**Product: benchtop dual syringe pump**

**Who needs it**
- Research and process labs that feed reactors and analysers for hours, unattended. Not for patients.

**What it must do**
- Drive two syringes, each at its own rate and direction, infusing or withdrawing.
- Take 1 to 60 mL syringes: barrels 8 to 32 mm outside, bores 4.7 to 26.7 mm. A full 60 mL syringe measures 127 mm from the front of its flange to the plunger's end.
- Push each plunger with at least 225 N, both at once. The push can be turned down for small glass syringes.
- Reach 45 mL/min from a 60 mL syringe.
- Dose in increments of 10 nL or less from a 1 mL syringe.
- Hold the plunger still when power fails.
- Stop or reverse each channel at end points that the user sets.
- Change syringes without tools; the drive moves freely by hand with 20 N at most.
- Enter bore and rate, and read the rate, at the pump.

**Limits**
- Without syringes: 360 mm front to back, 275 mm wide.
- Height with the largest syringe held: 200 mm.
- Mass: 7 kg.

**Surroundings**
- Benches at 4 to 40 °C; drips from syringes; wiped with water or 70% ethanol.
- Electrical safety to IEC 61010-1.

**Connections**
- Desk adapter, 36 V DC, 45 W, with a 5.5 x 2.5 mm plug.
- Two RJ11 sockets to chain pumps; one 9-pin D-sub for logic signals.

**Volume and maker**
- 500 a year.
- An instrument maker with turning, milling, sheet metal, printing and electronic assembly. Outside firms do moulding, casting, forging, extrusion, springs, heat treatment and finishes.

**Design reasoning**

**What the syringes ask of the drive**

A 60 mL syringe has a bore area of 560 mm², so 45 mL/min is 80 mm/min of plunger travel. A 1 mL syringe has 17.3 mm², so 10 nL is 0.58 µm. The drive has to cover both without a gear change.

The main load is 225 N on the plunger; the program's load cases use 254 N, 13% more. Withdrawal is gentler: a full vacuum behind the 26.7 mm bore pulls with 560 x 0.1 = 56 N, plus seal friction.

**Two separate drives, with the motors below**

Independent rates and directions need two complete drives. They stand side by side, 120 mm apart, on a raised deck. Keypad and display are in front, and the syringes point to one side.

A motor in line with each screw is the simple choice. Behind the bearing block, a 40 mm motor and a 20 mm coupling would bring the width to about 278 mm, over the limit. It would also need 320 N mm, as worked out below, where a motor of that length gives about 290 running. So the motor hangs under the deck and drives through a 20 to 40 tooth belt. The belt halves the torque and folds the length back.

**Screw, step and torque**

The lead screw is 5/16-24, with 29 degree flanks and a lead of 1.058 mm. With a 0.9 degree motor and the 2:1 belt, a full step moves the pusher 1.32 µm, or 23 nL from the 1 mL syringe, which is too coarse. A quarter step is 0.33 µm and 5.7 nL. Top speed needs only 152 rpm at the motor.

The syringe must lie above the screw, so the load tries to tip the pusher. The screw axis is 13 mm above the deck, the guide rods 31 mm, and a 32 mm barrel's axis 46 mm. With N on the nut, the tipping moment is 18N + 15 x 225. Bushes 22.2 mm long resist it, and at a friction of 0.15 they add 133 N of drag. The nut therefore carries 358 N. The moment is 9.8 N m, or 4.9 N m a rod. A 9.49 mm stainless rod then sees at most 4,900 / 84 = 58 MPa.

The thread takes 358 x 3.7 x 0.20 = 265 N mm, and the screw's side guide about 55. That is 320 at the screw and 160 at the motor. The thread's slope is 0.045 against a friction of about 0.15, so it cannot run back without power.

At the motor's full 360 N mm the nut could reach about 800 N. The preloaded angular contact pair is rated at 1 kN and takes thrust both ways without play. The controller lowers each motor's current for small glass syringes.

**Letting go of the screw**

Winding a geared pusher by hand is hopeless, so the nut must disengage. A hinged half nut needs a latch that resists the flanks' opening force. Here a bronze half nut slides across the pusher instead, with its thread on the side of the screw away from the knob. While pumping, the knob's pin stands on a stainless gland and blocks the nut, so load cannot open it. Turn the knob until the pin meets its hole, and a spring moves the nut 1.5 mm. The nut's relief then clears the screw by 0.28 mm.

A lock nut on the stem sets the mesh and takes up wear. The flanks push the screw sideways with up to 93 N, so a bronze guide backs it beside the nut.

**Holding any barrel**

Fitted cradles would mean loose parts for every syringe. One 90 degree V, 14.5 mm deep, takes them all: a 32 mm barrel touches its flanks 16 mm from the apex, and the flanks are 20.5 mm long. A clamp on a sliding, swivelling post presses from above.

For withdrawal, one sliding bracket traps the barrel flange and another the plunger's button, each over a 6 mm range. Two M4 thumbscrews at 250 N mm press with about 310 N each. At a friction of 0.15 they hold 93 N against up to 75 N of vacuum and seal friction.

**A deck that closes the force loop**

Pumping pushes the holder and the bearing block apart, and the deck ties them together. At 46 mm above the deck, 225 N tips the holder about its front edge and loads its two M5 screws with 225 x 46 / 19 = 545 N in all.

A folded case of 2 mm steel is the alternative. For equal width it bends about five times as easily as 5 mm of aluminium, and it needs every boss added. A casting includes them. In iron, the roughly 0.7 litres of metal would weigh 3 kg more and break the 7 kg limit. So the housing is A356.

Sand casting suits 500 a year. It asks for 1 degree of draft, 5 mm walls and fillets, with one core for the inside. Deck, recesses and seats are then milled.

**Keeping drips out**

The belts need openings in the deck, so kerbs 3.5 mm high surround them. The clamp posts drop into blind wells. An O-ring seals the limit block to the deck round the flag's hole. A polyester overlay covers the 21 keys and is glued to the case all round, with a 2.5 mm lap. The display has a glued window.

**End points**

Two acetal stops slide on a rod beside channel 1. Its pusher meets one and shifts the rod 0.8 mm onto a microswitch; springs centre the rod again. A slotted disc on each motor shows a stall. The controller counts its 20 slots a turn against the steps sent, and stops that channel's motor when they differ by two slots, or 0.05 mm of pusher travel.

**Making the rest**

- Holders, blocks and pushers are milled from 6061-T6 and anodised. Bores that must align are cut in one set-up.
- Guide rods, lead screws, half nuts, screw guides and glands are turned; the guide rods are then ground.
- Brackets and clamps are laser-cut from 1.5 mm stainless 420, bent at a radius of at least 1.5 thicknesses, hardened and blackened.
- The base and motor mounts are laser-cut and folded steel, zinc plated. The pulley covers are folded aluminium.
- Motors, belts, pulleys, bearings, plain bushes, switches, sensors, warning labels, feet and screws are bought.

**Order of assembly**

Display, keypad and limit parts go onto the housing first. Build each pusher with its bushes, guide, nut, spring, gland, knob and pinch warning. Fit bearings, screw and pulley to the block, then add rods, pusher and holder, and set the mesh. Screw both channels to the deck from below.

Hang the motors in their slotted mounts, raise them to take the belts, draw them down and tighten. Add covers and clamps. Plug in the harnesses with the base folded open, then close the case.

**Check against the brief**

- Independent channels, both directions: met.
- Barrels 8 to 32 mm: met; the clamp reaches down to 6.3 mm.
- Full 60 mL syringe, 127 mm: met, with 130.8 mm on channel 1 and 133.8 mm on channel 2.
- Thrust 225 N: met by calculation, 160 of 290 N mm. With both channels at full current, the driver chips' heat in a 40 °C room is to be tested, as is the turned-down push.
- 45 mL/min: to be tested for torque at 152 rpm.
- Increment 10 nL: 5.7 nL by calculation; the evenness of the quarter steps is to be tested.
- No creep without power: met.
- End points: met on channel 1, missed on channel 2. It has only stall detection. It must get a limit rod of its own, with stops and switches, in the gap between the channels; room there for the thumbscrews of both, and under the deck for switches clear of the clamp post's well, has to be worked out. The model does not yet have this rod.
- Tool-free change: met. Free sliding within 20 N: to be tested; about 3 N is expected when it is pushed at its middle.
- Entry and reading at the pump: met, with 21 keys and a digit display.
- Front to back 360 mm: met at 326, over the rear knob. Width 275 mm: met at 250, and 260 while a clamp swings.
- Height 200 mm: met at 175 with a 32 mm barrel.
- Mass 7 kg: met at 5.9 kg.
- Connections: met, with rear openings for a barrel jack, two RJ11 sockets and a 9-pin D-sub. Draw within 45 W: to be tested.
- Drips, wiping and 4 to 40 °C: to be tested. The pump is not watertight.
- IEC 61010-1: to be tested. Only 36 V enters and the belts are covered, but the pushers can pinch a finger. The deck leaves under 6 mm in front of channel 1's pusher, too little for a warning that can be read, so each pusher carries a pinch warning of 40 x 18 mm on its top. A stall stops that channel's motor; whether this suffices, at up to 80 mm/min and with a screw that cannot run back, is part of the test. Before it stalls, a pusher can press with about 800 x 225 / 358 = 500 N. So a guard over the pushers' travel, which the model does not yet have, must be designed before release, unless a risk assessment shows that none is needed.

The other weak spot is the tall load path: bush friction takes over a third of the nut's force. If the measured torque comes near the motor's 290 N mm, the pushers need longer bushes.

design.py (build123d, millimetres) builds the pieces and their assembly, and ends with product, the parts list, where each made piece names the folder of its shop programs. Its other words: bodies: what moves as one, the first standing still; joins: how the copies of a body hold; joints: a tree, each at 0 in the pose drawn; stops: copies that meet at the end of a range; couples: gears, screws, belts and cables; followers: pushed along until they touch; springs: their two ends; order: each copy with the way it comes from, and how far; show: about six seconds of the product at work; yearly: how many are made in a year; spec: the ratings, loads, sizes and flows of such a product; harnesses: wires and cables with their ends, holds and runs, cut to length. Part 1 of 3:

FILE: design.py
"""Benchtop dual syringe pump: two belt-driven lead screws on a cast case with keypad and display."""
from math import asin, cos, degrees, pi, radians, sin, tan

from build123d import *


# Case. x runs from the keypad to the rear, y from the syringe holders to the drives.
CASE_L, CASE_W, EDGE_R = 311, 248, 2.5
RIM_Z, FRONT_Z, DECK_Z = 15, 33.5, 91
SHELF_X, SHELF_SLOPE, FACE_SLOPE = 76, 5, 65
SHELF_Z = FRONT_Z + SHELF_X * tan(radians(SHELF_SLOPE))
DECK_X = SHELF_X + (DECK_Z - SHELF_Z) / tan(radians(FACE_SLOPE))
DRAFT = 1  # upright walls lean for the sand mould
WALL, INNER_R, ROOT_R, CORNER_POST, OPENING_R = 5, 3, 2, 17, 3.5
SEAT, SPOT_D, SMALL_SPOT_D = 3.5, 10, 6  # deck left under the screw heads, and their spot faces
FOOT_D, FOOT_IN, FOOT_SEAT, FOOT_TAP = 18, 10, 2.8, 10
FEET = [(x, s * (CASE_W / 2 - FOOT_IN)) for x in (FOOT_IN, CASE_L - FOOT_IN) for s in (-1, 1)]
BASE_T, BASE_BEND, BASE_R, REBATE, BASE_PLAY = 1.5, 1, 6, 3, 0.3
PANEL_X, PANEL_Y, PANEL_W, PANEL_TOP, PANEL_RUNOUT = 306.5, -18, 112, 75, 8  # rear panel, which laps inside the wall
OPENING_W, OPENING_TOP, BEND_RELIEF = 100, 65, 2
PANEL_SCREW_Z = (OPENING_TOP + PANEL_TOP) / 2
PANEL_SCREWS = [(PANEL_Y + s * 45, PANEL_SCREW_Z) for s in (-1, 1)]
REAR_X = CASE_L - (PANEL_SCREW_Z - RIM_Z) * tan(radians(DRAFT))

# Keypad and display, each in its own frame: x to the user's right, y up the slope.
KEYPAD = Pos(0, 0, FRONT_Z) * Rot(0, -SHELF_SLOPE, 0) * Pos(39, 0) * Rot(0, 0, -90)
KEYPAD_L, KEYPAD_W, OVERLAY_DEEP, RECESS_PLAY, RECESS_R = 200, 56, 0.5, 0.5, 1.5
KEY_BOARD_T, KEY_SPACER_T, OVERLAY_T, OVERLAY_LAP, KEY_HOLE, KEY_VENT = 1, 1.2, 0.254, 3, 10, 1.5
KEY_BOARD, KEYPAD_DEEP = (KEYPAD_L - 2 * OVERLAY_LAP, KEYPAD_W - 2 * OVERLAY_LAP), OVERLAY_DEEP + KEY_SPACER_T + KEY_BOARD_T
DOME_D, DOME_H = 11.5, 0.6  # a key's stroke of 0.5 flattens its dome, and never turns it over
KEYS = ([(-87 + 21 * i, -18) for i in range(4)] + [(-87, 17.5)] + [(x, y) for x in (-55, -24) for y in (3, 17.5)]
        + [(14.5 + 15 * i, y) for i in range(6) for y in (-18, -2)])
KEY_PLUG, KEY_PLUG_WINDOW = (30, 16), (32, 14)
DISPLAY = Pos(SHELF_X, 0, SHELF_Z) * Rot(0, -FACE_SLOPE, 0) * Pos(28, 0) * Rot(0, 0, -90)
WINDOW_L, WINDOW_W, WINDOW_T, WINDOW_DEEP = 172, 38, 1.5, 1.7
DIGITS_X, DIGITS_WINDOW, LAMP_D = 29.5, (52, 16), 3.3
LAMPS = [(x, 4.6 * i) for x in (-77, 64.5) for i in range(-2, 3)] + [(x, y) for x in (-33.5, -9) for y in (-3.3, 3.3)]
DISPLAY_BOARD, DISPLAY_GAP, DISPLAY_PLUG, BOARD_T = (168, 36), 4, (-48, 0), 1.6  # the lamps clear the window on the thinnest cast wall
DISPLAY_STUDS = [(x, y) for x in (-38, 76) for y in (-13, 13)]

# Controller and rear panel; the pump comes with a 36 V 45 W desk adapter
MAIN_L, MAIN_W, STANDOFF_H, STANDOFF_D = 130, 96, 8, 4.2
MAIN_X, MAIN_Z = PANEL_X - BASE_T - 0.5 - MAIN_L / 2, RIM_Z + STANDOFF_H
MAIN_SCREWS = [(-60, -43), (-60, 43), (40, -43), (40, 43), (42, 0)]
STANDOFFS = [(MAIN_X + x, PANEL_Y + y) for x, y in MAIN_SCREWS]
MAIN_PLUGS = {"J2": (12, -36), "J3": (-59, -6), "J4": (-59, 15), "J5": (-59, 30), "J6": (-38, 42), "J7": (8, 42), "J8": (-22, 42), "J9": (24, 42)}
JACK_Y, SERIAL_YS, LOGIC_Y, PEG_IN = -36, (-19, -2), 27, 4.9
PORTS = [(JACK_Y, 6.5, 13, 13), *[(y, 6.8, 14, 15) for y in SERIAL_YS], (LOGIC_Y, 6.3, 32, 13.6)]  # y, height over the board, size: barrel jack, RJ11, DE-9
ROCKER_Y, ROCKER_Z, ROCKER_CUT, ROCKER_TILT = PANEL_Y + JACK_Y, 50, (13, 19.2), 10

# Toggle of the bought power switch, z from the panel's face: the rocker's sprung plunger rides over a see-saw blade
ROCKER_PIVOT, ROCKER_R, ROCKER_UNDER, SLEEVE_W, SLEEVE_BORE, SLEEVE_L = 1, ROCKER_CUT[1] / 2 - 1.3, 2, 4.2, 2.6, 8.5
PLUNGER_D, PLUNGER_L, TOGGLE_WIRE = 2.5, 5, 0.35
TAB_T, TAB_W, CRADLE_Z, CHAMBER_L, CHAMBER_Z = 0.8, 4.8, -10, 13.2, -11.3
BLADE_L, BLADE_T, BLADE_WAIST, BLADE_TILT, CONTACT_X, CONTACT_R = 12, 0.4, 3.2, 10, 5, 0.8
LUG_PITCH, LUG_W, LUG_H = 7.1, 1, 3.6  # lugs by which the rocker's sleeve forces a stuck blade over
BLADE_MID = (TAB_T + BLADE_T) / 2
BLADE_DEEP = (ROCKER_PIVOT - CRADLE_Z) * cos(radians(BLADE_TILT)) - TAB_T / 2 - BLADE_T
TOGGLE_SPRING_L = (BLADE_DEEP - PLUNGER_D / 2) / cos(radians(ROCKER_TILT + BLADE_TILT)) + PLUNGER_D / 2 - PLUNGER_L

# One channel: x from its middle, z from the deck.
CHANNEL_XS, END_Y = (146, 266), 118
ROD_X, ROD_Z, ROD_HOLE, ROD_D, ROD_IN = 29, 31, 9.525, 9.49, 8
SCREW_Z, SCREW_D, LEAD, SCREW_HOLE = 13, 7.94, 1.058, 11  # 5/16-24 with 29 degree Acme flanks and flat crests
PLAY, TIGHT, PIN_TIGHT = 0.05, 0.05, 0.03  # running and press fits of turned pieces
SHEET_T, BEND_R, BEND_CHAMFER = 1.5, 2.25, 1.5  # brackets and clamp
HOLDER_W, HOLDER_L, HOLDER_H, HOLDER_R, VEE = 80, 38, 38, 1.5, 14.5
HOLDER_Y, HOLDER_FACE = HOLDER_L / 2 - END_Y, HOLDER_L - END_Y
GROOVE_Z, GROOVE_W, GROOVE_DEEP, SIDE_SCREW_IN = 18, 12, 2, 10
SLOT_W, SLOT_Z, POST_X, POST_HOLE, LOCK_Z = 12, 29.5, -29.5, 6, 24
HOLDER_BOLT_X, BLOCK_BOLT_X, BOLT_TAP, SIDE_TAP, EAR_TAP = 15, 22, 14, 8.5, 5.7
TAIL_D, TAIL_FIT, TAIL_BUSH_D, TAIL_BUSH_L = 6, 5.97, 10, 10
COVER_W, COVER_L, COVER_H, COVER_T, COVER_SCREW_Z, COVER_GAP = 77, 42, 42, 1.2, 19.5, 0.3
BLOCK_W, BLOCK_L, BLOCK_H, BLOCK_R = COVER_W - 2 * COVER_T, 16, COVER_H - COVER_T, 1.5
BLOCK_FACE = END_Y - COVER_L
BLOCK_Y, BLOCK_BACK = BLOCK_FACE + BLOCK_L / 2, BLOCK_FACE + BLOCK_L
JOURNAL_D, BEARING_D, BEARING_W, BLOCK_HOLE, NIP = 6, 17, 12, 14, 0.2  # a pair of 706A, which stands proud for the plate to clamp it
BEARING_BACK = BLOCK_BACK + NIP
PLATE, PLATE_T, PLATE_SCREW_X, PLATE_TAP, COVER_TAP = (38, 23), 3, 14, 8.5, 6
COLLAR_D, COLLAR_L, END_THREAD_L, SHAFT_FLAT, FLAT_L = 9, 3.5, 6, 0.5, 6
PULLEY_L, PULLEY_HUB_L, PULLEY_Y = 16, 7, BEARING_BACK + COLLAR_L
SCREW_TAIL, SCREW_SHOULDER, SCREW_END = HOLDER_FACE - 9, BEARING_BACK - BEARING_W, PULLEY_Y + PULLEY_L + 4.2
THREAD_FROM, THREAD_TO = HOLDER_FACE + 0.5, BLOCK_FACE
PUSHER_W, PUSHER_L, PUSHER_Z, PUSHER_H, PUSHER_TOP_W, PUSHER_YS = 76, 22.2, 2, 48, 46.4, (33, 10.5)
SHOULDER_Z, EAR_SCREW_X, BUSH_D = PUSHER_H - SHEET_T, 30.5, 12.7
PINCH_LABEL = (40, 18, 0.2)  # on the pusher's top, between the bracket's ears
NUT_KEY_X, NUT_KEY_D, NUT_KEY_L, DOWEL_SEAT = 14.4, 2, 16, 1.984  # 5/64 inch reamer
NUT_D, NUT_BORE_END, NUT_FROM, NUT_TO, NUT_TRAVEL, NUT_RELIEF, FORK_W, FORK_L = 12, 19.5, -17, 18, 1.5, 8.5, 2.1, 5.5
STEM_D, STEM_END_D, STEM_THREAD_L, TAKE_UP = 6, 5, 8.3, 1.5  # a lock nut on the stem's end sets the mesh and takes up wear
GUIDE_BORE, GUIDE_IN, GUIDE_D, GUIDE_OUT, LEAD_IN = 8.1, 4.8, 12.5, 3.5, 0.3  # backs the screw against the half nut's flanks
GLAND_D, GLAND_T = 19, 2
GLAND_FLATS, GLAND_THREAD, GLAND_L, GLAND_NECK, GLAND_NECK_L, GLAND_BORE, GLAND_TAP = 17, 14, 7, 12.6, 2, 6.2, 8.5  # M14 x 1
KNOB_D, KNOB_L, KNOB_FLAT, KNOB_FLAT_L, KNOB_ANGLES = 19, 18, 8, 5, (-45, 15)
KNOB_SEAT, KNOB_RECESS = 9.5, 13
PIN_D, PIN_R, PIN_OUT, PIN_IN, PIN_HOLE = 3, 5.7, 2.3, 5, 3.2
KNOB_AT = PUSHER_W / 2 + GLAND_T + PIN_OUT
STEM_STEP, STEM_TOP = KNOB_AT + KNOB_SEAT - TAKE_UP, KNOB_AT + KNOB_L - 0.5
NUT_SPRING_D, NUT_SPRING_WIRE, NUT_SPRING_L = 10, 1, PUSHER_W / 2 - GLAND_L - NUT_TO
BRACKET_TRAVEL, BRACKET_SLOT, BRACKET_BOTTOM = 6, 4.5, 21.5
EAR_IN, EAR_L, EAR_BOTTOM, RELIEF_Z, WEB_X = 23.7, 24, 39, 43.5, 22.2
NOTCH = [(13.3, 42), (11, 37), (6.5, 30), (3.5, 25.5)]  # half width and floor of each step
ARM_L, ARM_W, ARM_PLAY, FLANGE_BOTTOM = 24, 11.5, 0.15, 1.5
ARM_X = HOLDER_W / 2 - GROOVE_DEEP + ARM_PLAY
CLAMP_W, CLAMP_BACK, CLAMP_H, CLAMP_GRIP, CLAMP_LIFT = 9.5, 9, 23, 21, 44
SHOE_L, SHOE_R, SHOE_SLOPE, SHOE_WING = 22, 12, 20, 1.8
POST_D, POST_L, SPIGOT_D = 5.95, 52, 4
WELL_D, WELL_DEEP, WELL_BOSS_D, WELL_BOSS_H = 7, 24, 15, 29  # each post sinks into a blind well of the deck
THUMB_D, THUMB_HEAD, THUMB_H, THUMB_COLLAR, THUMB_NECK, SPACER_L = 12, 4, 8.5, 8.5, (6.5, 2), 12
LOCK_L = 20

# Motor and belt under the deck
MOTOR_Y, MOTOR_S, MOTOR_L, MOTOR_PITCH, MOTOR_PILOT, MOTOR_SHAFT = PULLEY_Y - 8.5, 42.3, 40, 31, 22, 5
TEETH_MOTOR, TEETH_SCREW, BELT_PITCH, BELT_W, BELT_SPAN = 20, 40, 2, 6, 55.64
MOTOR_Z, BELT_Y, BELT_WINDOW = SCREW_Z - BELT_SPAN, PULLEY_Y + 11.5, (32, 14)
KERB_H, KERB_T = 3.5, 2  # keeps spills out of the belt's window
KERB = [size + 2 * KERB_T for size in BELT_WINDOW]
MOUNT_T, MOUNT_W, MOUNT_FLANGE, MOTOR_PLATE_H, LEG_W, LEG_BOTTOM = 3, 72, 25, 44, 13.5, -3
SLIDE_X, SLIDE_Z, SLACKEN, TENSION = 29.5, 6, 5, 1.5  # the motor rises to take the belt, and is drawn down to tighten it
BOSS_D, BOSS_X, BOSS_Y, BOSS_H, BOSS_TAP = 13, 26.5, 70, 12, 8.2
DISC_D, DISC_T, DISC_SLOTS, BEAM_R = 32, 0.8, 20, 13
SENSOR_X, SENSOR_PITCH, SENSOR_END = 24, 18, 27
TIE_X, TIE_Z, TIE_HOLE = 31, -17, 3.4

# Limit rod behind channel 1
LIMIT_X, LIMIT_Z, LIMIT_D, LIMIT_HOLE, LIMIT_TRAVEL = CHANNEL_XS[0] + 44.5, 5.5, 4, 4.1, 0.8
LIMIT_BLOCK_Y, LIMIT_W, LIMIT_L, LIMIT_H = 83, 8.5, 29, 12
LIMIT_IN, LIMIT_BORE, LIMIT_SCREWS, LIMIT_TAP, FLAG_IN, FLAG_D, FLAG_L = 8, 14, (17.2, 22.6), 7.5, 4.5, 2, 24
FLAG_Y, FLAG_HOLE, SEAL_SEAT, SEAL_DEEP = -LIMIT_BLOCK_Y - FLAG_IN, 4.5, 7.4, 0.8  # seat for an O-ring 5 x 1
LIMIT_SPRING_D, LIMIT_SPRING_WIRE = 3.6, 0.4
STOP_D, STOP_FROM, STOP_TO, NOSE_T, NOSE_L, STOP_SCREW_L = 8, -4, 7.5, 3, 5, 6
STOP_YS = (HOLDER_FACE + NOSE_T / 2 + LIMIT_TRAVEL, BLOCK_FACE - NOSE_T / 2 - LIMIT_TRAVEL)
PAD, PAD_Y, PAD_H = (32, 33), FLAG_Y - 5, 8  # pad for the limit switches
SWITCH_T, SWITCH_PITCH, SWITCH_BUTTON, SWITCH_FREE, SWITCH_GAP = 5.8, 6.5, -1.5, 5.9, 0.1
SETTER, SETTER_T, SETTER_PITCH, SETTER_TRAVEL, SETTER_TAP = (29, 8.6), 3, 21, 1.2, 5.3  # slotted plate that sets each switch

UP, DOWN = (Align.CENTER, Align.CENTER, Align.MIN), (Align.CENTER, Align.CENTER, Align.MAX)
CUT = Mode.SUBTRACT
TO_X, TO_Y, FROM_X, FROM_Y, FLIP = Rot(0, 90, 0), Rot(-90, 0, 0), Rot(0, -90, 0), Rot(90, 0, 0), Rot(180, 0, 0)  # turn +z to +x, +y, -x, -y, -z

SWITCHES = [Pos(LIMIT_X, FLAG_Y, DECK_Z - PAD_H - SETTER_T - SWITCH_T) * Rot(0, 0, a) * Pos(-SWITCH_BUTTON, -FLAG_D / 2 - SWITCH_GAP - SWITCH_FREE) for a in (0, 180)]
SETTER_SCREWS = [tuple((at * Pos(s * SETTER_PITCH / 2, 0)).position)[:2] for at in SWITCHES for s in (-1, 1)]
LIMIT_BOLTS = [(LIMIT_X, s * (LIMIT_BLOCK_Y + y)) for s in (-1, 1) for y in LIMIT_SCREWS]
DECK_BOLTS = [(c + s * x, y) for c in CHANNEL_XS for x, y in ((HOLDER_BOLT_X, HOLDER_Y), (BLOCK_BOLT_X, BLOCK_Y)) for s in (-1, 1)]
BOSSES = [(c + s * BOSS_X, BOSS_Y) for c in CHANNEL_XS for s in (-1, 1)]
WELLS, BELT_WAYS = [(c + POST_X, HOLDER_Y) for c in CHANNEL_XS], [(c, BELT_Y) for c in CHANNEL_XS]


def case_form(inset, radius):
    """The outside of the case or, set in by the wall, the room inside it."""
    with BuildPart() as form:
        with BuildSketch(Plane(origin=(CASE_L / 2, 0, RIM_Z))):
            Rectangle(CASE_L - 2 * inset, CASE_W - 2 * inset)
            if inset:
                with GridLocations(CASE_L, CASE_W, 2, 2):
                    Rectangle(2 * CORNER_POST, 2 * CORNER_POST, mode=CUT)
        extrude(amount=DECK_Z)
        draft(form.faces().filter_by(Axis.Z, reverse=True), Plane.XY.offset(RIM_Z), DRAFT)
        with BuildSketch(Plane.XZ) as side:
            Polygon((0, 0), (CASE_L, 0), (CASE_L, DECK_Z), (DECK_X, DECK_Z), (SHELF_X, SHELF_Z), (0, FRONT_Z), align=None)
            offset(amount=-inset, kind=Kind.INTERSECTION)
            fillet(side.vertices().sort_by(Axis.X)[2:4], radius + 1.5)
        extrude(amount=CASE_W, both=True, mode=Mode.INTERSECT)
        fillet([e for e in form.edges() if abs(e.tangent_at().Z) > 0.99], radius + 0.5)
        roof = [f for f in form.faces() if f.normal_at().Z > 0.1]
        fillet([e for f in roof for e in f.edges() if sum(e in g.edges() for g in roof) == 1], radius)
    return form.part


def case_room(stock=0):
    """The room inside the case, less the posts' wells, and the motors' bosses and the switches' pad with their machining stock."""
    with BuildPart() as room:
        add(case_form(WALL, INNER_R))
        with BuildSketch(Plane.XY.offset(DECK_Z - WALL)):
            with Locations(*BOSSES):
                Circle(BOSS_D / 2)
        extrude(amount=WALL - BOSS_H - stock, taper=5 * DRAFT, mode=CUT)
        with BuildSketch(Plane.XY.offset(DECK_Z - WALL)):
            with Locations(*WELLS):
                Circle(WELL_BOSS_D / 2)
        extrude(amount=WALL - WELL_BOSS_H, taper=2 * DRAFT, mode=CUT)
        with BuildSketch(Plane(origin=(LIMIT_X, PAD_Y, DECK_Z - WALL))):
            RectangleRounded(*PAD, INNER_R)
        extrude(amount=WALL - PAD_H - stock, taper=5 * DRAFT, mode=CUT)
        ceiling = room.faces().sort_by(Axis.Z)[-1]
        fillet([e for root in ceiling.inner_wires() for e in root.edges()], ROOT_R)
    return room.part


def make_housing():
    with BuildPart() as housing:
        add(case_form(0, EDGE_R))
        add(case_room(), mode=CUT)
        with BuildSketch(Plane(origin=(CASE_L / 2, 0, RIM_Z))):  # rebate for the base
            RectangleRounded(CASE_L - 2 * REBATE, CASE_W - 2 * REBATE, BASE_R)
        extrude(amount=BASE_T, mode=CUT)
        with Locations((CASE_L, PANEL_Y, OPENING_TOP)):  # opening and seat for the rear panel
            Box(3 * WALL, OPENING_W, OPENING_TOP, align=DOWN, mode=CUT)
        with BuildSketch(Plane(origin=(PANEL_X - PANEL_RUNOUT, PANEL_Y, 0))):
            SlotCenterToCenter(PANEL_W + 1, 2 * PANEL_RUNOUT, rotation=90)
        extrude(amount=PANEL_TOP + 0.5, mode=CUT)
        with Locations(*[Pos(REAR_X, y, z) * TO_X for y, z in PANEL_SCREWS]):
            CounterSinkHole(1.7, 3.5, WALL, 90)
        with Locations(*[(x, y, RIM_Z + BASE_T) for x, y in FEET]):
            Cylinder(2, FOOT_TAP, align=UP, mode=CUT)
        with Locations(*[Pos(x, y, DECK_Z - PAD_H) * FLIP for x, y in DECK_BOLTS]):
            CounterBoreHole(2.75, SPOT_D / 2, PAD_H - SEAT, PAD_H)
        with Locations(*[Pos(x, y, DECK_Z - PAD_H) * FLIP for x, y in LIMIT_BOLTS]):
            CounterBoreHole(1.45, SMALL_SPOT_D / 2, PAD_H - SEAT, PAD_H)
        with Locations(*[(x, y, DECK_Z - BOSS_H) for x, y in BOSSES]):
            Cylinder(2, BOSS_TAP, align=UP, mode=CUT)
        with Locations(*[(x, y, DECK_Z - PAD_H) for x, y in SETTER_SCREWS]):
            Cylinder(1.5, SETTER_TAP, align=UP, mode=CUT)
        with BuildSketch(Plane.XY.offset(DECK_Z)):
            with Locations(*BELT_WAYS):
                RectangleRounded(*KERB, OPENING_R + KERB_T)
        extrude(amount=KERB_H)
        with BuildSketch(Plane.XY.offset(DECK_Z + KERB_H)):
            with Locations(*BELT_WAYS):
                RectangleRounded(*BELT_WINDOW, OPENING_R)
        extrude(amount=-KERB_H - PAD_H, mode=CUT)
        with Locations(*[(x, y, DECK_Z) for x, y in WELLS]):
            Hole(WELL_D / 2, WELL_DEEP)
        with Locations((LIMIT_X, FLAG_Y, DECK_Z)):
            CounterBoreHole(FLAG_HOLE / 2, SEAL_SEAT / 2, SEAL_DEEP, PAD_H)
        for face, length, width, deep in ((KEYPAD, KEYPAD_L, KEYPAD_W, OVERLAY_DEEP), (KEYPAD, *KEY_BOARD, KEYPAD_DEEP), (DISPLAY, WINDOW_L, WINDOW_W, WINDOW_DEEP)):
            with BuildSketch(Plane(face)):
                RectangleRounded(length + 2 * RECESS_PLAY, width + 2 * RECESS_PLAY, RECESS_R)
            extrude(amount=-deep, mode=CUT)
        with BuildSketch(Plane(KEYPAD * Pos(KEY_PLUG))):
            RectangleRounded(*KEY_PLUG_WINDOW, OPENING_R)
        with BuildSketch(Plane(DISPLAY)):
            with Locations((DIGITS_X, 0)):
                RectangleRounded(*DIGITS_WINDOW, OPENING_R)
            with Locations(*LAMPS):
                Circle(LAMP_D / 2)
            with Locations(*DISPLAY_STUDS):
                Circle(1.5)
        extrude(amount=-WALL - 1, mode=CUT)
    return housing.part


def bent(plane, points, thick, radius):
    """Section of sheet whose middle follows the points, bent at the inner radius."""
    with BuildSketch(plane) as section:
        with BuildLine():
            FilletPolyline(*points, radius=radius + thick / 2)
        trace(line_width=thick)
    return section.sketch


def base_floor():
    with BuildSketch() as floor:
        with Locations((CASE_L / 2, 0)):
            RectangleRounded(CASE_L - 2 * (REBATE + BASE_PLAY), CASE_W - 2 * (REBATE + BASE_PLAY), BASE_R)
        with Locations((PANEL_X - BASE_T - BASE_BEND - BEND_RELIEF, PANEL_Y)):
            Rectangle(2 * WALL, PANEL_W + 2 * BEND_RELIEF, align=(Align.MIN, Align.CENTER), mode=CUT)
        with Locations(*FEET):
            Circle(2.25, mode=CUT)
        with Locations(*[(x, MOTOR_Y - MOTOR_L / 2) for x in CHANNEL_XS], (MAIN_X - 25, PANEL_Y)), GridLocations(8, 0, 5, 1):  # vents
            SlotOverall(36, 3, rotation=90, mode=CUT)
    return floor.sketch


def panel_openings():
    """The rear panel's cut-outs, by y and the height over the base's underside."""
    with BuildSketch() as openings:
        for y, z, wide, high in PORTS:
            with Locations((PANEL_Y + y, STANDOFF_H + BOARD_T + z)):
                RectangleRounded(wide, high, 1)
        with Locations((ROCKER_Y, ROCKER_Z - RIM_Z)):
            Rectangle(*ROCKER_CUT)
    return openings.sketch


def make_base():
    x, z = PANEL_X - BASE_T / 2, BASE_T / 2
    with BuildPart() as base:
        extrude(base_floor(), amount=BASE_T)
        extrude(bent(Plane.XZ.offset(-PANEL_Y), [(x - 5, z), (x, z), (x, PANEL_TOP - RIM_Z)], BASE_T, BASE_BEND), amount=PANEL_W / 2, both=True)
        with BuildSketch(Plane.YZ.offset(PANEL_X)):
            add(panel_openings())
        extrude(amount=-BASE_T, mode=CUT)
        with Locations(*STANDOFFS):
            Hole(STANDOFF_D / 2)
        with Locations(*[Pos(PANEL_X, y, z - RIM_Z) * TO_X for y, z in PANEL_SCREWS]):
            Hole(STANDOFF_D / 2, BASE_T)
    return base.part


def key_domes(lift):
    """The keypad's face, so far over the overlay's underside, as a solid."""
    r = (DOME_D ** 2 / 4 + DOME_H ** 2) / (2 * DOME_H)
    with BuildPart() as dome:
        with Locations((0, 0, DOME_H - r)):
            Sphere(r + lift, rotation=(0, 90, 0))
        split(bisect_by=Plane.XY.offset(lift))
    with BuildPart() as face:
        with Locations((0, 0, lift)):
            Box(KEYPAD_L, KEYPAD_W, lift + 5, align=DOWN)
        with Locations(*KEYS):
            add(dome.part)
    return face.part


def make_keypad_overlay():
    with BuildPart() as overlay:
        add(key_domes(OVERLAY_T))
        add(key_domes(0), mode=CUT)
    return overlay.part


def make_keypad_spacer():
    with BuildPart() as spacer:
        with BuildSketch():
            RectangleRounded(*KEY_BOARD, 1)
            with Locations(*KEYS):
                Circle(KEY_HOLE / 2, mode=CUT)
            for row in sorted({y for x, y in KEYS}):  # a pressed key's air escapes along its row
                xs = [x for x, y in KEYS if y == row]
                with Locations((min(xs), row)):
                    Rectangle(max(xs) - min(xs), KEY_VENT, align=(Align.MIN, Align.CENTER), mode=CUT)
        extrude(amount=KEY_SPACER_T)
    return spacer.part


def plate(length, width, thick, holes=()):
    with BuildPart() as flat:
        with BuildSketch():
            RectangleRounded(length, width, 1)
            for at in holes:
                with Locations(at):
                    Circle(1.6, mode=CUT)
        extrude(amount=thick)
    return flat.part


def make_keypad_board():
    return plate(*KEY_BOARD, KEY_BOARD_T)


def make_display_window():
    return plate(WINDOW_L, WINDOW_W, WINDOW_T)


def make_display_board():
    return plate(*DISPLAY_BOARD, BOARD_T, DISPLAY_STUDS)


def make_main_board():
    with BuildPart() as board:
        add(plate(MAIN_L, MAIN_W, BOARD_T, MAIN_SCREWS))
        for ys, pitch, d in ((SERIAL_YS, 12, 2.3), ([LOGIC_Y], 25, 3.2)):  # for the pegs of the RJ11 and DE-9 sockets
            with Locations(*[(MAIN_L / 2 - PEG_IN, y) for y in ys]), GridLocations(0, pitch, 1, 2):
                Hole(d / 2)
    return board.part


def make_holder():
    side = HOLDER_W / 2 - GROOVE_DEEP
    with BuildPart() as holder:
        with BuildSketch(Plane.XZ) as section:
            Rectangle(HOLDER_W, HOLDER_H, align=(Align.CENTER, Align.MIN))
            fillet(section.vertices().group_by(Axis.Y)[-1], HOLDER_R)
            Polygon((0, HOLDER_H - VEE), (VEE, HOLDER_H), (-VEE, HOLDER_H), align=None, mode=CUT)
            with Locations((0, GROOVE_Z)), GridLocations(HOLDER_W, 0, 2, 1):
                Rectangle(2 * GROOVE_DEEP, GROOVE_W, mode=CUT)
        extrude(amount=HOLDER_L / 2, both=True)
        with BuildSketch(Plane.XY.offset(GROOVE_Z)):  # room for the flange bracket's bends
            with Locations((side, HOLDER_L / 2), (-side, HOLDER_L / 2)):
                RegularPolygon(BEND_CHAMFER, 4)
        extrude(amount=GROOVE_W / 2, both=True, mode=CUT)
        with Locations((-HOLDER_W / 4, 0, SLOT_Z)):
            Box(HOLDER_W / 2, SLOT_W, HOLDER_H, align=UP, mode=CUT)
        with Locations((POST_X, 0, HOLDER_H)):
            Hole(POST_HOLE / 2)
        with Locations(Pos(POST_X, -HOLDER_L / 2, LOCK_Z) * FROM_Y):
            Hole(2, HOLDER_L / 2)
        with Locations(*[Pos(s * ROD_X, HOLDER_L / 2, ROD_Z) * TO_Y for s in (-1, 1)]):
            Hole(ROD_HOLE / 2, ROD_IN + 0.5)
        with Locations(Pos(0, HOLDER_L / 2, SCREW_Z) * TO_Y):
            Hole(TAIL_BUSH_D / 2, TAIL_BUSH_L + 0.5)
        with Locations(*[Pos(s * side, HOLDER_L / 2 - SIDE_SCREW_IN, GROOVE_Z) * Rot(0, 90 * s, 0) for s in (-1, 1)]):
            Hole(2, SIDE_TAP)
        with GridLocations(2 * HOLDER_BOLT_X, 0, 2, 1):
            Cylinder(2.5, BOLT_TAP, align=UP, mode=CUT)
    return holder.part


def make_bearing_block():
    with BuildPart() as block:
        Box(BLOCK_W, BLOCK_L, BLOCK_H, align=UP)
        fillet(block.edges().filter_by(Axis.Y).group_by(Axis.Z)[-1], BLOCK_R)
        with Locations(Pos(0, BLOCK_L / 2, SCREW_Z) * TO_Y):
            CounterBoreHole(BLOCK_HOLE / 2, BEARING_D / 2, BEARING_W - NIP)
            with GridLocations(2 * PLATE_SCREW_X, 0, 2, 1):
                Hole(1.5, PLATE_TAP)
        with Locations(*[Pos(s * ROD_X, BLOCK_L / 2, ROD_Z) * TO_Y for s in (-1, 1)]):
            Hole(ROD_HOLE / 2)
        with Locations((0, 0, BLOCK_H)), GridLocations(2 * ROD_X, 0, 2, 1):
            Hole(2, BLOCK_H - ROD_Z)
        with Locations(*[Pos(s * BLOCK_W / 2, 0, COVER_SCREW_Z) * Rot(0, 90 * s, 0) for s in (-1, 1)]):
            Hole(1.5, COVER_TAP)
        with GridLocations(2 * BLOCK_BOLT_X, 0, 2, 1):
            Cylinder(2.5, BOLT_TAP, align=UP, mode=CUT)
    return block.part


def make_bearing_plate():
    with BuildPart() as retainer:
        with BuildSketch():
            RectangleRounded(*PLATE, 3)
            Circle(BLOCK_HOLE / 2, mode=CUT)
            with GridLocations(2 * PLATE_SCREW_X, 0, 2, 1):
                Circle(1.7, mode=CUT)
        extrude(amount=PLATE_T)
    return retainer.part


def make_pulley_cover():
    x, y, z = (COVER_W - COVER_T) / 2, COVER_L - COVER_T / 2, COVER_H - COVER_T / 2
    with BuildPart() as cover:
        extrude(bent(Plane.XZ, [(-x, COVER_GAP), (-x, z), (x, z), (x, COVER_GAP)], COVER_T, COVER_T), amount=COVER_L - 2 * COVER_T, dir=(0, 1, 0))
        extrude(bent(Plane.YZ, [(y - 5, z), (y, z), (y, COVER_GAP)], COVER_T, COVER_T), amount=COVER_W / 2 - 2 * COVER_T - COVER_GAP, both=True)
        with Locations(Pos(0, BLOCK_L / 2, COVER_SCREW_Z) * TO_X):
            Cylinder(1.7, COVER_W, mode=CUT)
    return cover.part


def turned(*profile):
    """A round piece about z, from (diameter, z) corners."""
    with BuildPart() as piece:
        with BuildSketch(Plane.XZ):
            Polygon(*[(d / 2, z) for d, z in profile], align=None)
        revolve(axis=Axis.Z)
    return piece.part


def ring(bore, outside, length):
    return turned((bore, 0), (outside, 0), (outside, length), (bore, length))


def pin(d, length, edge=0.3):
    return turned((0, 0), (d - 2 * edge, 0), (d, edge), (d, length - edge), (d - 2 * edge, length), (0, length))


ROD_FROM = HOLDER_FACE - ROD_IN
ROD_L = BLOCK_BACK - ROD_FROM


def make_guide_rod():
    return pin(ROD_D, ROD_L, 0.5)


def make_lead_screw():
    """Drawn at its place along the channel; the thread is plain."""
    with BuildPart() as screw:
        add(turned((0, SCREW_TAIL), (TAIL_FIT - 1, SCREW_TAIL), (TAIL_FIT, SCREW_TAIL + 0.5), (TAIL_FIT, THREAD_FROM), (SCREW_D - 1.4, THREAD_FROM),
                   (SCREW_D, THREAD_FROM + 0.7), (SCREW_D, SCREW_SHOULDER), (JOURNAL_D, SCREW_SHOULDER), (JOURNAL_D, SCREW_END - 0.6),
                   (JOURNAL_D - 1.2, SCREW_END), (0, SCREW_END)))
        with Locations((JOURNAL_D - SHAFT_FLAT, 0, PULLEY_Y + PULLEY_HUB_L / 2)):  # flat for the pulley's set screw
            Box(JOURNAL_D, JOURNAL_D, FLAT_L, mode=CUT)
    return screw.part


def make_collar():
    return ring(JOURNAL_D + 0.1, COLLAR_D, COLLAR_L)


def make_pusher():
    with BuildPart() as pusher:
        with Locations((0, 0, PUSHER_Z)):
            Box(PUSHER_W, PUSHER_L, SHOULDER_Z - PUSHER_Z, align=UP)
            Box(PUSHER_TOP_W, PUSHER_L, PUSHER_H - PUSHER_Z, align=UP)
        with BuildSketch(Plane.YZ.offset(PUSHER_TOP_W / 2), Plane.YZ.offset(-PUSHER_W / 2)):  # room for the plunger bracket's bends
            with Locations((0, SHOULDER_Z)), GridLocations(PUSHER_L, 0, 2, 1):
                RegularPolygon(BEND_CHAMFER, 4)
        extrude(amount=(PUSHER_W - PUSHER_TOP_W) / 2, mode=CUT)
        with Locations(*[Pos(s * ROD_X, 0, ROD_Z) * TO_Y for s in (-1, 1)]):
            Hole(BUSH_D / 2)
        with Locations(Pos(0, 0, SCREW_Z) * TO_Y):
            Hole(SCREW_HOLE / 2)
        with Locations(Pos(NUT_BORE_END, 0, SCREW_Z) * FROM_X):
            Cylinder(NUT_D / 2, PUSHER_W, align=UP, mode=CUT)
        with Locations(Pos(-PUSHER_W / 2, 0, SCREW_Z) * FROM_X):
            Hole(GLAND_THREAD / 2, GLAND_TAP)
        with Locations(Pos(NUT_KEY_X, 0, SCREW_Z) * TO_Y):
            Cylinder(DOWEL_SEAT / 2, PUSHER_L, align=UP, mode=CUT)
        with Locations((0, 0, SHOULDER_Z)), GridLocations(2 * EAR_SCREW_X, 0, 2, 1):
            Hole(2, EAR_TAP)
    return pusher.part


def make_half_nut():
    """The stem points along z from the lead screw; the thread lies on the far side of it."""
    body, stem = NUT_D - PLAY, STEM_D - PLAY
    with BuildPart() as nut:
        add(turned((0, NUT_FROM), (body - 1, NUT_FROM), (body, NUT_FROM + 0.5), (body, NUT_TO), (stem, NUT_TO),
                   (stem, STEM_STEP), (STEM_END_D, STEM_STEP), (STEM_END_D, STEM_TOP - 0.5), (STEM_END_D - 1, STEM_TOP), (0, STEM_TOP)))
        with BuildSketch(Plane.XZ):
            Circle(SCREW_D / 2)
            with Locations((0, NUT_TRAVEL)):
                Circle(NUT_RELIEF / 2)
        extrude(amount=NUT_D, both=True, mode=CUT)
        with Locations((0, 0, NUT_FROM)):  # fork that slides on the key
            Box(FORK_W, NUT_D, FORK_L, align=UP, mode=CUT)
    return nut.part


def make_screw_guide():
    seat, mouth = SCREW_HOLE + TIGHT, GUIDE_BORE + 2 * LEAD_IN
    return turned((mouth, -GUIDE_IN), (seat - 0.6, -GUIDE_IN), (seat, 0.6 - GUIDE_IN), (seat, 0), (GUIDE_D, 0), (GUIDE_D, GUIDE_OUT),
                  (mouth, GUIDE_OUT), (GUIDE_BORE, GUIDE_OUT - LEAD_IN), (GUIDE_BORE, LEAD_IN - GUIDE_IN))


def make_gland():
    with BuildPart() as gland:
        add(turned((GLAND_BORE, -GLAND_L), (GLAND_THREAD - 1.4, -GLAND_L), (GLAND_THREAD, 0.7 - GLAND_L), (GLAND_THREAD, -GLAND_NECK_L), (GLAND_NECK, -GLAND_NECK_L),
                   (GLAND_NECK, 0), (GLAND_D, 0), (GLAND_D, GLAND_T), (GLAND_BORE, GLAND_T)))
        Box(2 * GLAND_D, GLAND_FLATS, 2 * GLAND_L, mode=Mode.INTERSECT)
        with Locations((-PIN_R, 0, GLAND_T)):
            Hole(PIN_HOLE / 2, NUT_TRAVEL)
    return gland.part


def make_release_knob():
    """The grip carries a fine knurl, which is drawn plain"""
    with BuildPart() as knob:
        Cylinder(KNOB_D / 2, KNOB_L, align=UP)
        chamfer(knob.edges().sort_by(Axis.Z)[-1], 0.8)
        with Locations((0, 0, KNOB_L)):
            CounterBoreHole(STEM_D / 2, KNOB_RECESS / 2, KNOB_L - KNOB_SEAT)
        with Locations((PIN_R, 0, 0)):
            Cylinder(PIN_D / 2, PIN_IN, align=UP, mode=CUT)
        with Locations((KNOB_FLAT + KNOB_D / 2, 0, 0)):
            Box(KNOB_D, KNOB_D, KNOB_FLAT_L, align=UP, mode=CUT)
    return knob.part


def make_knob_pin():
    return pin(PIN_D + PIN_TIGHT, PIN_IN + PIN_OUT)


def make_nut_spring():
    return ring(NUT_SPRING_D - 2 * NUT_SPRING_WIRE, NUT_SPRING_D, NUT_SPRING_L)


def plunger_plate():
    """The plunger bracket's upright face, as far as its bends."""
    bend = PUSHER_H - SHEET_T - BEND_R
    with BuildSketch() as face:
        Polygon((0, BRACKET_BOTTOM), (WEB_X + 0.8, BRACKET_BOTTOM), (WEB_X + 0.8, EAR_BOTTOM), (PUSHER_W / 2, EAR_BOTTOM), (PUSHER_W / 2, bend), (EAR_IN, bend),
                (EAR_IN, RELIEF_Z), (WEB_X, RELIEF_Z), (WEB_X, PUSHER_H), (0, PUSHER_H), align=None)
        for x, z in NOTCH:
            with Locations((0, z)):
                Rectangle(2 * x, PUSHER_H, align=(Align.CENTER, Align.MIN), mode=CUT)
        corners = [(NOTCH[0][0], PUSHER_H), (NOTCH[2][0], NOTCH[1][1]), (WEB_X + 0.8, BRACKET_BOTTOM), (WEB_X + 0.8, EAR_BOTTOM)]
        fillet([face.vertices().sort_by_distance(at)[0] for at in corners], 2.3)
        mirror(about=Plane.YZ)
    return face.sketch


def make_plunger_bracket():
    y, z, wide = -SHEET_T / 2, PUSHER_H - SHEET_T / 2, PUSHER_W / 2 - EAR_IN
    with BuildPart() as bracket:
        extrude(Plane.XZ * plunger_plate(), amount=SHEET_T, dir=(0, -1, 0))
        for x in (-PUSHER_W / 2, EAR_IN):
            extrude(bent(Plane.YZ.offset(x), [(y, RELIEF_Z), (y, z), (EAR_L, z)], SHEET_T, BEND_R), amount=wide, dir=(1, 0, 0))
        with BuildSketch(Plane.XY.offset(PUSHER_H)):
            with Locations((0, (PUSHER_L + BRACKET_TRAVEL) / 2)), GridLocations(2 * EAR_SCREW_X, 0, 2, 1):
                SlotOverall(BRACKET_TRAVEL + 4, BRACKET_SLOT, rotation=90)
        extrude(amount=-SHEET_T, mode=CUT)
    return bracket.part


def flange_plate():
    """The flange bracket's upright face, between the guide rods."""
    with BuildSketch() as face:
        with Locations((0, FLANGE_BOTTOM)):
            RectangleRounded(2 * WEB_X, HOLDER_H - FLANGE_BOTTOM, 1, align=(Align.CENTER, Align.MIN))
        Polygon((0, HOLDER_H - VEE), (VEE, HOLDER_H), (-VEE, HOLDER_H), align=None, mode=CUT)
        with Locations((0, SCREW_Z)):
            Circle(SCREW_HOLE / 2, mode=CUT)
    return face.sketch


def make_flange_bracket():
    x, y = ARM_X + SHEET_T / 2, SHEET_T / 2
    with BuildPart() as bracket:
        extrude(Plane.XZ * flange_plate(), amount=SHEET_T, dir=(0, 1, 0))
        for s in (-1, 1):
            extrude(bent(Plane.XY.offset(GROOVE_Z), [(s * WEB_X, y), (s * x, y), (s * x, -ARM_L)], SHEET_T, BEND_R), amount=ARM_W / 2, both=True)
        with BuildSketch(Plane.YZ):
            with Locations((-SIDE_SCREW_IN - BRACKET_TRAVEL / 2, GROOVE_Z)):
                SlotOverall(BRACKET_TRAVEL + 4, BRACKET_SLOT)
        extrude(amount=HOLDER_W, both=True, mode=CUT)
    return bracket.part


SHOE_RISE = BEND_R + SHEET_T / 2  # radius of the middle of the sheet where the shoe leaves the arm
SHOE_HALF = (SHOE_R + SHEET_T / 2) * sin(radians(SHOE_SLOPE)) + SHOE_WING * cos(radians(SHOE_SLOPE))
ARM_END = -POST_X - SHOE_HALF - SHOE_RISE * sin(radians(SHOE_SLOPE))


def make_clamp():
    """A C-shaped handle whose lower arm ends in an arched shoe; the origin lies on the post, under the arm."""
    x, z, top = SHEET_T / 2 - CLAMP_BACK, SHEET_T / 2, CLAMP_H - SHEET_T / 2
    with BuildPart() as clamp:
        extrude(bent(Plane.XZ, [(CLAMP_GRIP - CLAMP_BACK, top), (x, top), (x, z), (ARM_END, z)], SHEET_T, BEND_R), amount=CLAMP_W / 2, both=True)
        with BuildSketch(Plane.XZ):
            with BuildLine():
                rise = JernArc((ARM_END, z), (1, 0), SHOE_RISE, SHOE_SLOPE)
            trace(line_width=SHEET_T)
        extrude(amount=CLAMP_W / 2, both=True)
        with BuildSketch(Plane.XZ):
            with BuildLine():
                wing = PolarLine(rise @ 1, SHOE_WING, SHOE_SLOPE)
                arch = JernArc(wing @ 1, wing % 1, SHOE_R + SHEET_T / 2, -2 * SHOE_SLOPE)
                PolarLine(arch @ 1, SHOE_WING, -SHOE_SLOPE)
            trace(line_width=SHEET_T)
        extrude(amount=SHOE_L / 2, both=True)
        Cylinder(SPIGOT_D / 2 + 0.05, SHEET_T, align=UP, mode=CUT)
    return clamp.part


def make_clamp_post():
    return turned((0, -POST_L), (POST_D - 1, -POST_L), (POST_D, 0.5 - POST_L), (POST_D, 0), (SPIGOT_D, 0), (SPIGOT_D, SHEET_T), (0, SHEET_T))


MOUNT_TOP = -BOSS_H - MOTOR_Z


def mount_slots():
    """Slots in the mount's legs; their screws face the open case."""
    with BuildSketch() as slots:
        with Locations((0, SLIDE_Z + (SLACKEN - TENSION) / 2)), GridLocations(2 * SLIDE_X, 0, 2, 1):
            SlotCenterToCenter(SLACKEN + TENSION, 4.5, rotation=90)
    return slots.sketch


def make_motor_mount():
    """A flange with a leg on each side of the motor."""
    y, z = -MOUNT_T / 2, MOUNT_TOP - MOUNT_T / 2
    with BuildPart() as mount:
        extrude(bent(Plane.YZ, [(y, LEG_BOTTOM), (y, z), (-MOUNT_FLANGE, z)], MOUNT_T, MOUNT_T), amount=MOUNT_W / 2, both=True)
        with Locations((0, 0, MOUNT_TOP)):
            Box(MOUNT_W - 2 * LEG_W, 4 * MOUNT_T, MOUNT_TOP - LEG_BOTTOM, align=DOWN, mode=CUT)
        extrude(Plane.XZ * mount_slots(), amount=MOUNT_T, both=True, mode=CUT)
        with Locations((0, BOSS_Y - MOTOR_Y, MOUNT_TOP)), GridLocations(2 * BOSS_X, 0, 2, 1):
            Hole(2.25, MOUNT_T)
    return mount.part


def motor_plate_blank():
    """With holes for the motor, and for the sensor lead's tie."""
    with BuildSketch() as blank:
        RectangleRounded(MOUNT_W, MOTOR_PLATE_H, 2)
        Circle(MOTOR_PILOT / 2 + 0.25, mode=CUT)
        with GridLocations(MOTOR_PITCH, MOTOR_PITCH, 2, 2):
            Circle(1.7, mode=CUT)
        with Locations((-TIE_X, TIE_Z), (TIE_X, TIE_Z)):
            Circle(TIE_HOLE / 2, mode=CUT)
    return blank.sketch


def make_motor_plate():
    with BuildPart() as carrier:
        extrude(motor_plate_blank(), amount=MOUNT_T)
        with GridLocations(2 * SENSOR_X, SENSOR_PITCH, 2, 2):
            Hole(1.5)
        with Locations((-SLIDE_X, SLIDE_Z), (SLIDE_X, SLIDE_Z)):
            Hole(2)
    return carrier.part


def make_slotted_disc():
    with BuildPart() as disc:
        with BuildSketch():
            Circle(DISC_D / 2)
            with BuildSketch(mode=CUT):
                Circle(MOTOR_SHAFT / 2 + 0.05)
                with Locations((MOTOR_SHAFT - SHAFT_FLAT + 0.05, 0)):
                    Rectangle(MOTOR_SHAFT, MOTOR_SHAFT, mode=CUT)
            with PolarLocations(BEAM_R, DISC_SLOTS):
                SlotOverall(3.6, 1.8, mode=CUT)
        extrude(amount=DISC_T)
    return disc.part


def make_limit_block():
    with BuildPart() as block:
        Box(LIMIT_W, LIMIT_L, LIMIT_H, align=(Align.CENTER, Align.MIN, Align.MIN))
        with Locations(Pos(0, 0, LIMIT_Z) * FROM_Y):
            Hole(LIMIT_HOLE / 2, LIMIT_BORE)
        with BuildSketch():  # the flag's slot ends the rod's travel
            with Locations((0, FLAG_IN)):
                SlotOverall(FLAG_D + 2 * LIMIT_TRAVEL, FLAG_D + 0.2, rotation=90)
        extrude(amount=LIMIT_Z, mode=CUT)
        with Locations(*[(0, y) for y in LIMIT_SCREWS]):
            Cylinder(1.25, LIMIT_TAP, align=UP, mode=CUT)
    return block.part


LIMIT_END = LIMIT_BLOCK_Y + LIMIT_IN


def make_limit_rod():
    with BuildPart() as rod:
        add(pin(LIMIT_D, 2 * LIMIT_END))
        with Locations(Pos(0, 0, LIMIT_END + FLAG_Y) * TO_Y):
            Hole(DOWEL_SEAT / 2)
    return rod.part


def make_limit_stop():
    tip = STOP_FROM - NOSE_L
    with BuildPart() as stop:
        add(turned((0, tip), (STOP_D, tip), (STOP_D, STOP_TO - 0.4), (STOP_D - 0.8, STOP_TO), (0, STOP_TO)))
        with Locations((0, 0, STOP_FROM)), GridLocations(0, NOSE_T + STOP_D, 1, 2):  # tongue that the pusher meets
            Box(STOP_D, STOP_D, NOSE_L, align=DOWN, mode=CUT)
        with Locations(TO_Y):
            Hole(LIMIT_HOLE / 2)
        Cylinder(2, STOP_TO, align=UP, mode=CUT)
    return stop.part

def make_limit_spring():
    return ring(LIMIT_SPRING_D - 2 * LIMIT_SPRING_WIRE, LIMIT_SPRING_D, LIMIT_BORE - LIMIT_IN)


def setter_blank():
    with BuildSketch() as blank:
        RectangleRounded(*SETTER, 1)
        with GridLocations(SETTER_PITCH, 0, 2, 1):
            SlotCenterToCenter(SETTER_TRAVEL, 3.4, rotation=90, mode=CUT)
    return blank.sketch


def make_switch_plate():
    with BuildPart() as setter:
        extrude(setter_blank(), amount=SETTER_T)
        with GridLocations(SWITCH_PITCH, 0, 2, 1):
            Hole(1)
    return setter.part


# Bought parts

def make_screw(d, length, head_d, head_h, dome=0.3, sunk=False):
    """Cap, button, pan, countersunk and set screws; the shank points to -z."""
    head = [(d, (d - head_d) / 2), (head_d, 0)] if sunk else [(d, 0), (head_d, 0), (head_d, head_h - dome), (head_d - 2 * dome, head_h)] if head_h else [(d, 0)]
    with BuildPart() as screw:
        add(turned((0, -length), (0.8 * d, -length), (d, 0.1 * d - length), *head, (0, head_h)))
        with BuildSketch(Plane.XY.offset(head_h)):
            RegularPolygon(0.33 * d, 6)
        extrude(amount=-0.4 * d, mode=CUT)
    return screw.part


def make_nut(d, across, height):
    with BuildPart() as nut:
        with BuildSketch():
            RegularPolygon(across / 2, 6, major_radius=False)
            Circle(d / 2, mode=CUT)
        extrude(amount=height)
    return nut.part


def make_lock_nut(d, across, hexagon, height):
    with BuildPart() as nut:
        add(make_nut(d, across, hexagon))
        add(ring(d, across - 0.5, height))
    return nut.part


def make_clinch_nut():
    return turned((3, -0.9), (STANDOFF_D, -0.9), (STANDOFF_D, 0), (6.3, 0), (6.3, 1.5), (3, 1.5))


def make_thumbscrew(length, height=THUMB_H, d=THUMB_D, head=THUMB_HEAD):
    neck_d, neck_h = THUMB_NECK
    with BuildPart() as screw:
        with Locations((0, 0, height)):
            Cylinder(d / 2, head, align=DOWN)
            chamfer(screw.edges().filter_by(GeomType.CIRCLE), 0.4)
            with PolarLocations(d / 2, 2 * d):
                Box(0.4, 0.4, head, rotation=(0, 0, 45), align=DOWN, mode=CUT)  # knurl
            if height - head > neck_h:
                Cylinder(THUMB_COLLAR / 2, height - neck_h, align=DOWN)
        Cylinder(neck_d / 2, height, align=UP)
        Cylinder(2, length, align=DOWN)
    return screw.part


def make_foot():
    with BuildPart() as foot:
        add(turned((4.3, 0), (FOOT_D, 0), (FOOT_D - 1, -RIM_Z), (9, -RIM_Z), (9, -FOOT_SEAT), (4.3, -FOOT_SEAT)))
        fillet(foot.edges().group_by(Axis.Z)[0].sort_by(SortBy.RADIUS)[-1], 3)
    return foot.part


def make_motor():
    with BuildPart() as motor:
        Box(MOTOR_S, MOTOR_S, MOTOR_L, align=DOWN)
        chamfer(motor.edges().filter_by(Axis.Z), 4.5)
        with GridLocations(MOTOR_PITCH, MOTOR_PITCH, 2, 2):
            Hole(1.5, 4.5)
        Cylinder(MOTOR_PILOT / 2, 2, align=UP)
        Hole(MOTOR_SHAFT / 2 + 0.05, 20)
    return motor.part


def make_motor_shaft():
    with BuildPart() as shaft:
        with Locations((0, 0, 24)):
            Cylinder(MOTOR_SHAFT / 2, 43.9, align=DOWN)
            with Locations((MOTOR_SHAFT - SHAFT_FLAT, 0)):
                Box(MOTOR_SHAFT, MOTOR_SHAFT, 20, align=DOWN, mode=CUT)
    return shaft.part


def belt_seat(teeth):
    """Radius over a pulley's teeth."""
    return teeth * BELT_PITCH / (2 * pi) - 0.254


def make_pulley(teeth, bore, hub, flange, screw):
    od = 2 * belt_seat(teeth)
    with BuildPart() as pulley:
        add(turned((bore, 0), (hub, 0), (hub, PULLEY_HUB_L), (flange, PULLEY_HUB_L), (flange, PULLEY_HUB_L + 1), (od, PULLEY_HUB_L + 1),
                   (od, PULLEY_L - 1), (flange, PULLEY_L - 1), (flange, PULLEY_L), (bore, PULLEY_L)))
        with Locations((0, 0, PULLEY_HUB_L + 1)), PolarLocations(od / 2 - 0.15, teeth):
            Cylinder(0.6, PULLEY_L - PULLEY_HUB_L - 2, align=UP, mode=CUT)
        with Locations(Pos(0, 0, PULLEY_HUB_L / 2) * TO_X):
            Cylinder(screw / 2, hub, align=UP, mode=CUT)
    return pulley.part


def make_belt():
    """Round the screw's pulley at the origin and the motor's at +y."""
    big, small = belt_seat(TEETH_SCREW), belt_seat(TEETH_MOTOR)
    a = asin((big - small) / BELT_SPAN)
    with BuildPart() as belt:
        with BuildSketch():
            for grow, mode in ((0.63, Mode.ADD), (0, CUT)):
                r1, r2 = big + grow, small + grow
                with BuildSketch(mode=mode):
                    Circle(r1)
                    with Locations((0, BELT_SPAN)):
                        Circle(r2)
                    Polygon((r1 * cos(a), r1 * sin(a)), (r2 * cos(a), BELT_SPAN + r2 * sin(a)), (-r2 * cos(a), BELT_SPAN + r2 * sin(a)), (-r1 * cos(a), r1 * sin(a)), align=None)
        extrude(amount=BELT_W / 2, both=True)
    return belt.part


def make_fork_sensor():
    """Drawn from the motor's axis, on the motor plate's face."""
    low = (Align.MAX, Align.CENTER, Align.MIN)
    with BuildPart() as sensor:
        with Locations((SENSOR_END, 0, 0)):
            Box(SENSOR_END - BEAM_R + 2.5, 8, 10, align=low)
            Box(2 * (SENSOR_END - SENSOR_X), SENSOR_PITCH + 6, 2, align=low)
        with Locations((DISC_D / 2 + 2, 0, 3.6)):
            Box(DISC_D / 2, 8, 3, align=low, mode=CUT)
        with Locations((SENSOR_X, 0)), GridLocations(0, SENSOR_PITCH, 1, 2):
            Hole(1.6)
    return sensor.part


def make_limit_switch():
    with BuildPart() as switch:
        with Locations((0, 1.75, 0)):
            Box(12.8, 6.5, SWITCH_T, align=UP)
        with Locations((0, -3.25, SWITCH_T / 2)), GridLocations(5.08, 0, 3, 1):
            Box(0.5, 3.5, 1.2)
        with GridLocations(SWITCH_PITCH, 0, 2, 1):
            Hole(1.05)
        with Locations(Pos(SWITCH_BUTTON, 5, SWITCH_T / 2) * TO_Y):
            Hole(0.85, 2.2)
    return switch.part


def make_tie_mount():
    with BuildPart() as mount:
        Box(12.5, 12.5, 1, align=UP)
        Box(6, 6, 3.4, align=UP)
        with Locations((0, 0, 1)):
            Box(6, 3.2, 1.4, align=UP, mode=CUT)
    return mount.part


def make_rocker_housing():
    wide, long = ROCKER_CUT
    with BuildPart() as housing:
        Box(long + 1.8, wide + 2, 2, align=UP)
        Box(long - 0.3, wide - 0.3, 12.5, align=DOWN)
        with BuildSketch(Plane.XZ):  # snap wedges
            Polygon((long / 2 - 0.2, -BASE_T + 0.2), (long / 2 + 0.5, -BASE_T - 0.6), (long / 2 - 0.2, -8), align=None)
            mirror(about=Plane.YZ)
        extrude(amount=3, both=True)
        ledge = ROCKER_PIVOT - ROCKER_R * sin(asin(ROCKER_UNDER / ROCKER_R) + radians(ROCKER_TILT))
        for length, z in ((long - 2.3, ledge), (CHAMBER_L, CHAMBER_Z)):  # the rocker stops on the ledges of its well
            with Locations((0, 0, z)):
                Box(length, wide - 1.7, long, align=UP, mode=CUT)
        with Locations(Pos(0, 0, ROCKER_PIVOT) * TO_Y):
            Cylinder(0.65, wide - 0.8, mode=CUT)
        with Locations((0, 0, -12.5), (7, 0, -12.5)):
            Box(TAB_T, TAB_W, 7.5, align=DOWN)
        with Locations((0, 0, CRADLE_Z)):  # the middle tab ends in the blade's cradle
            Box(TAB_T, TAB_W, 2 * (CRADLE_Z - CHAMBER_Z))
            Box(TAB_T, BLADE_WAIST + 0.2, TAB_W, align=UP, mode=CUT)
            Cylinder(TAB_T / 2, TAB_W, rotation=(90, 0, 0))
        with Locations((CHAMBER_L / 2, 0, CRADLE_Z + BLADE_MID * cos(radians(BLADE_TILT)))):  # the other tab's contact over the blade, and a rest under it
            Box(TAB_W, BLADE_WAIST, TAB_W)
            with Locations((-TAB_W / 2, 0)):
                Box(TAB_W, TAB_W, 2 * (CONTACT_X * sin(radians(BLADE_TILT)) + CONTACT_R), mode=CUT)
    return housing.part
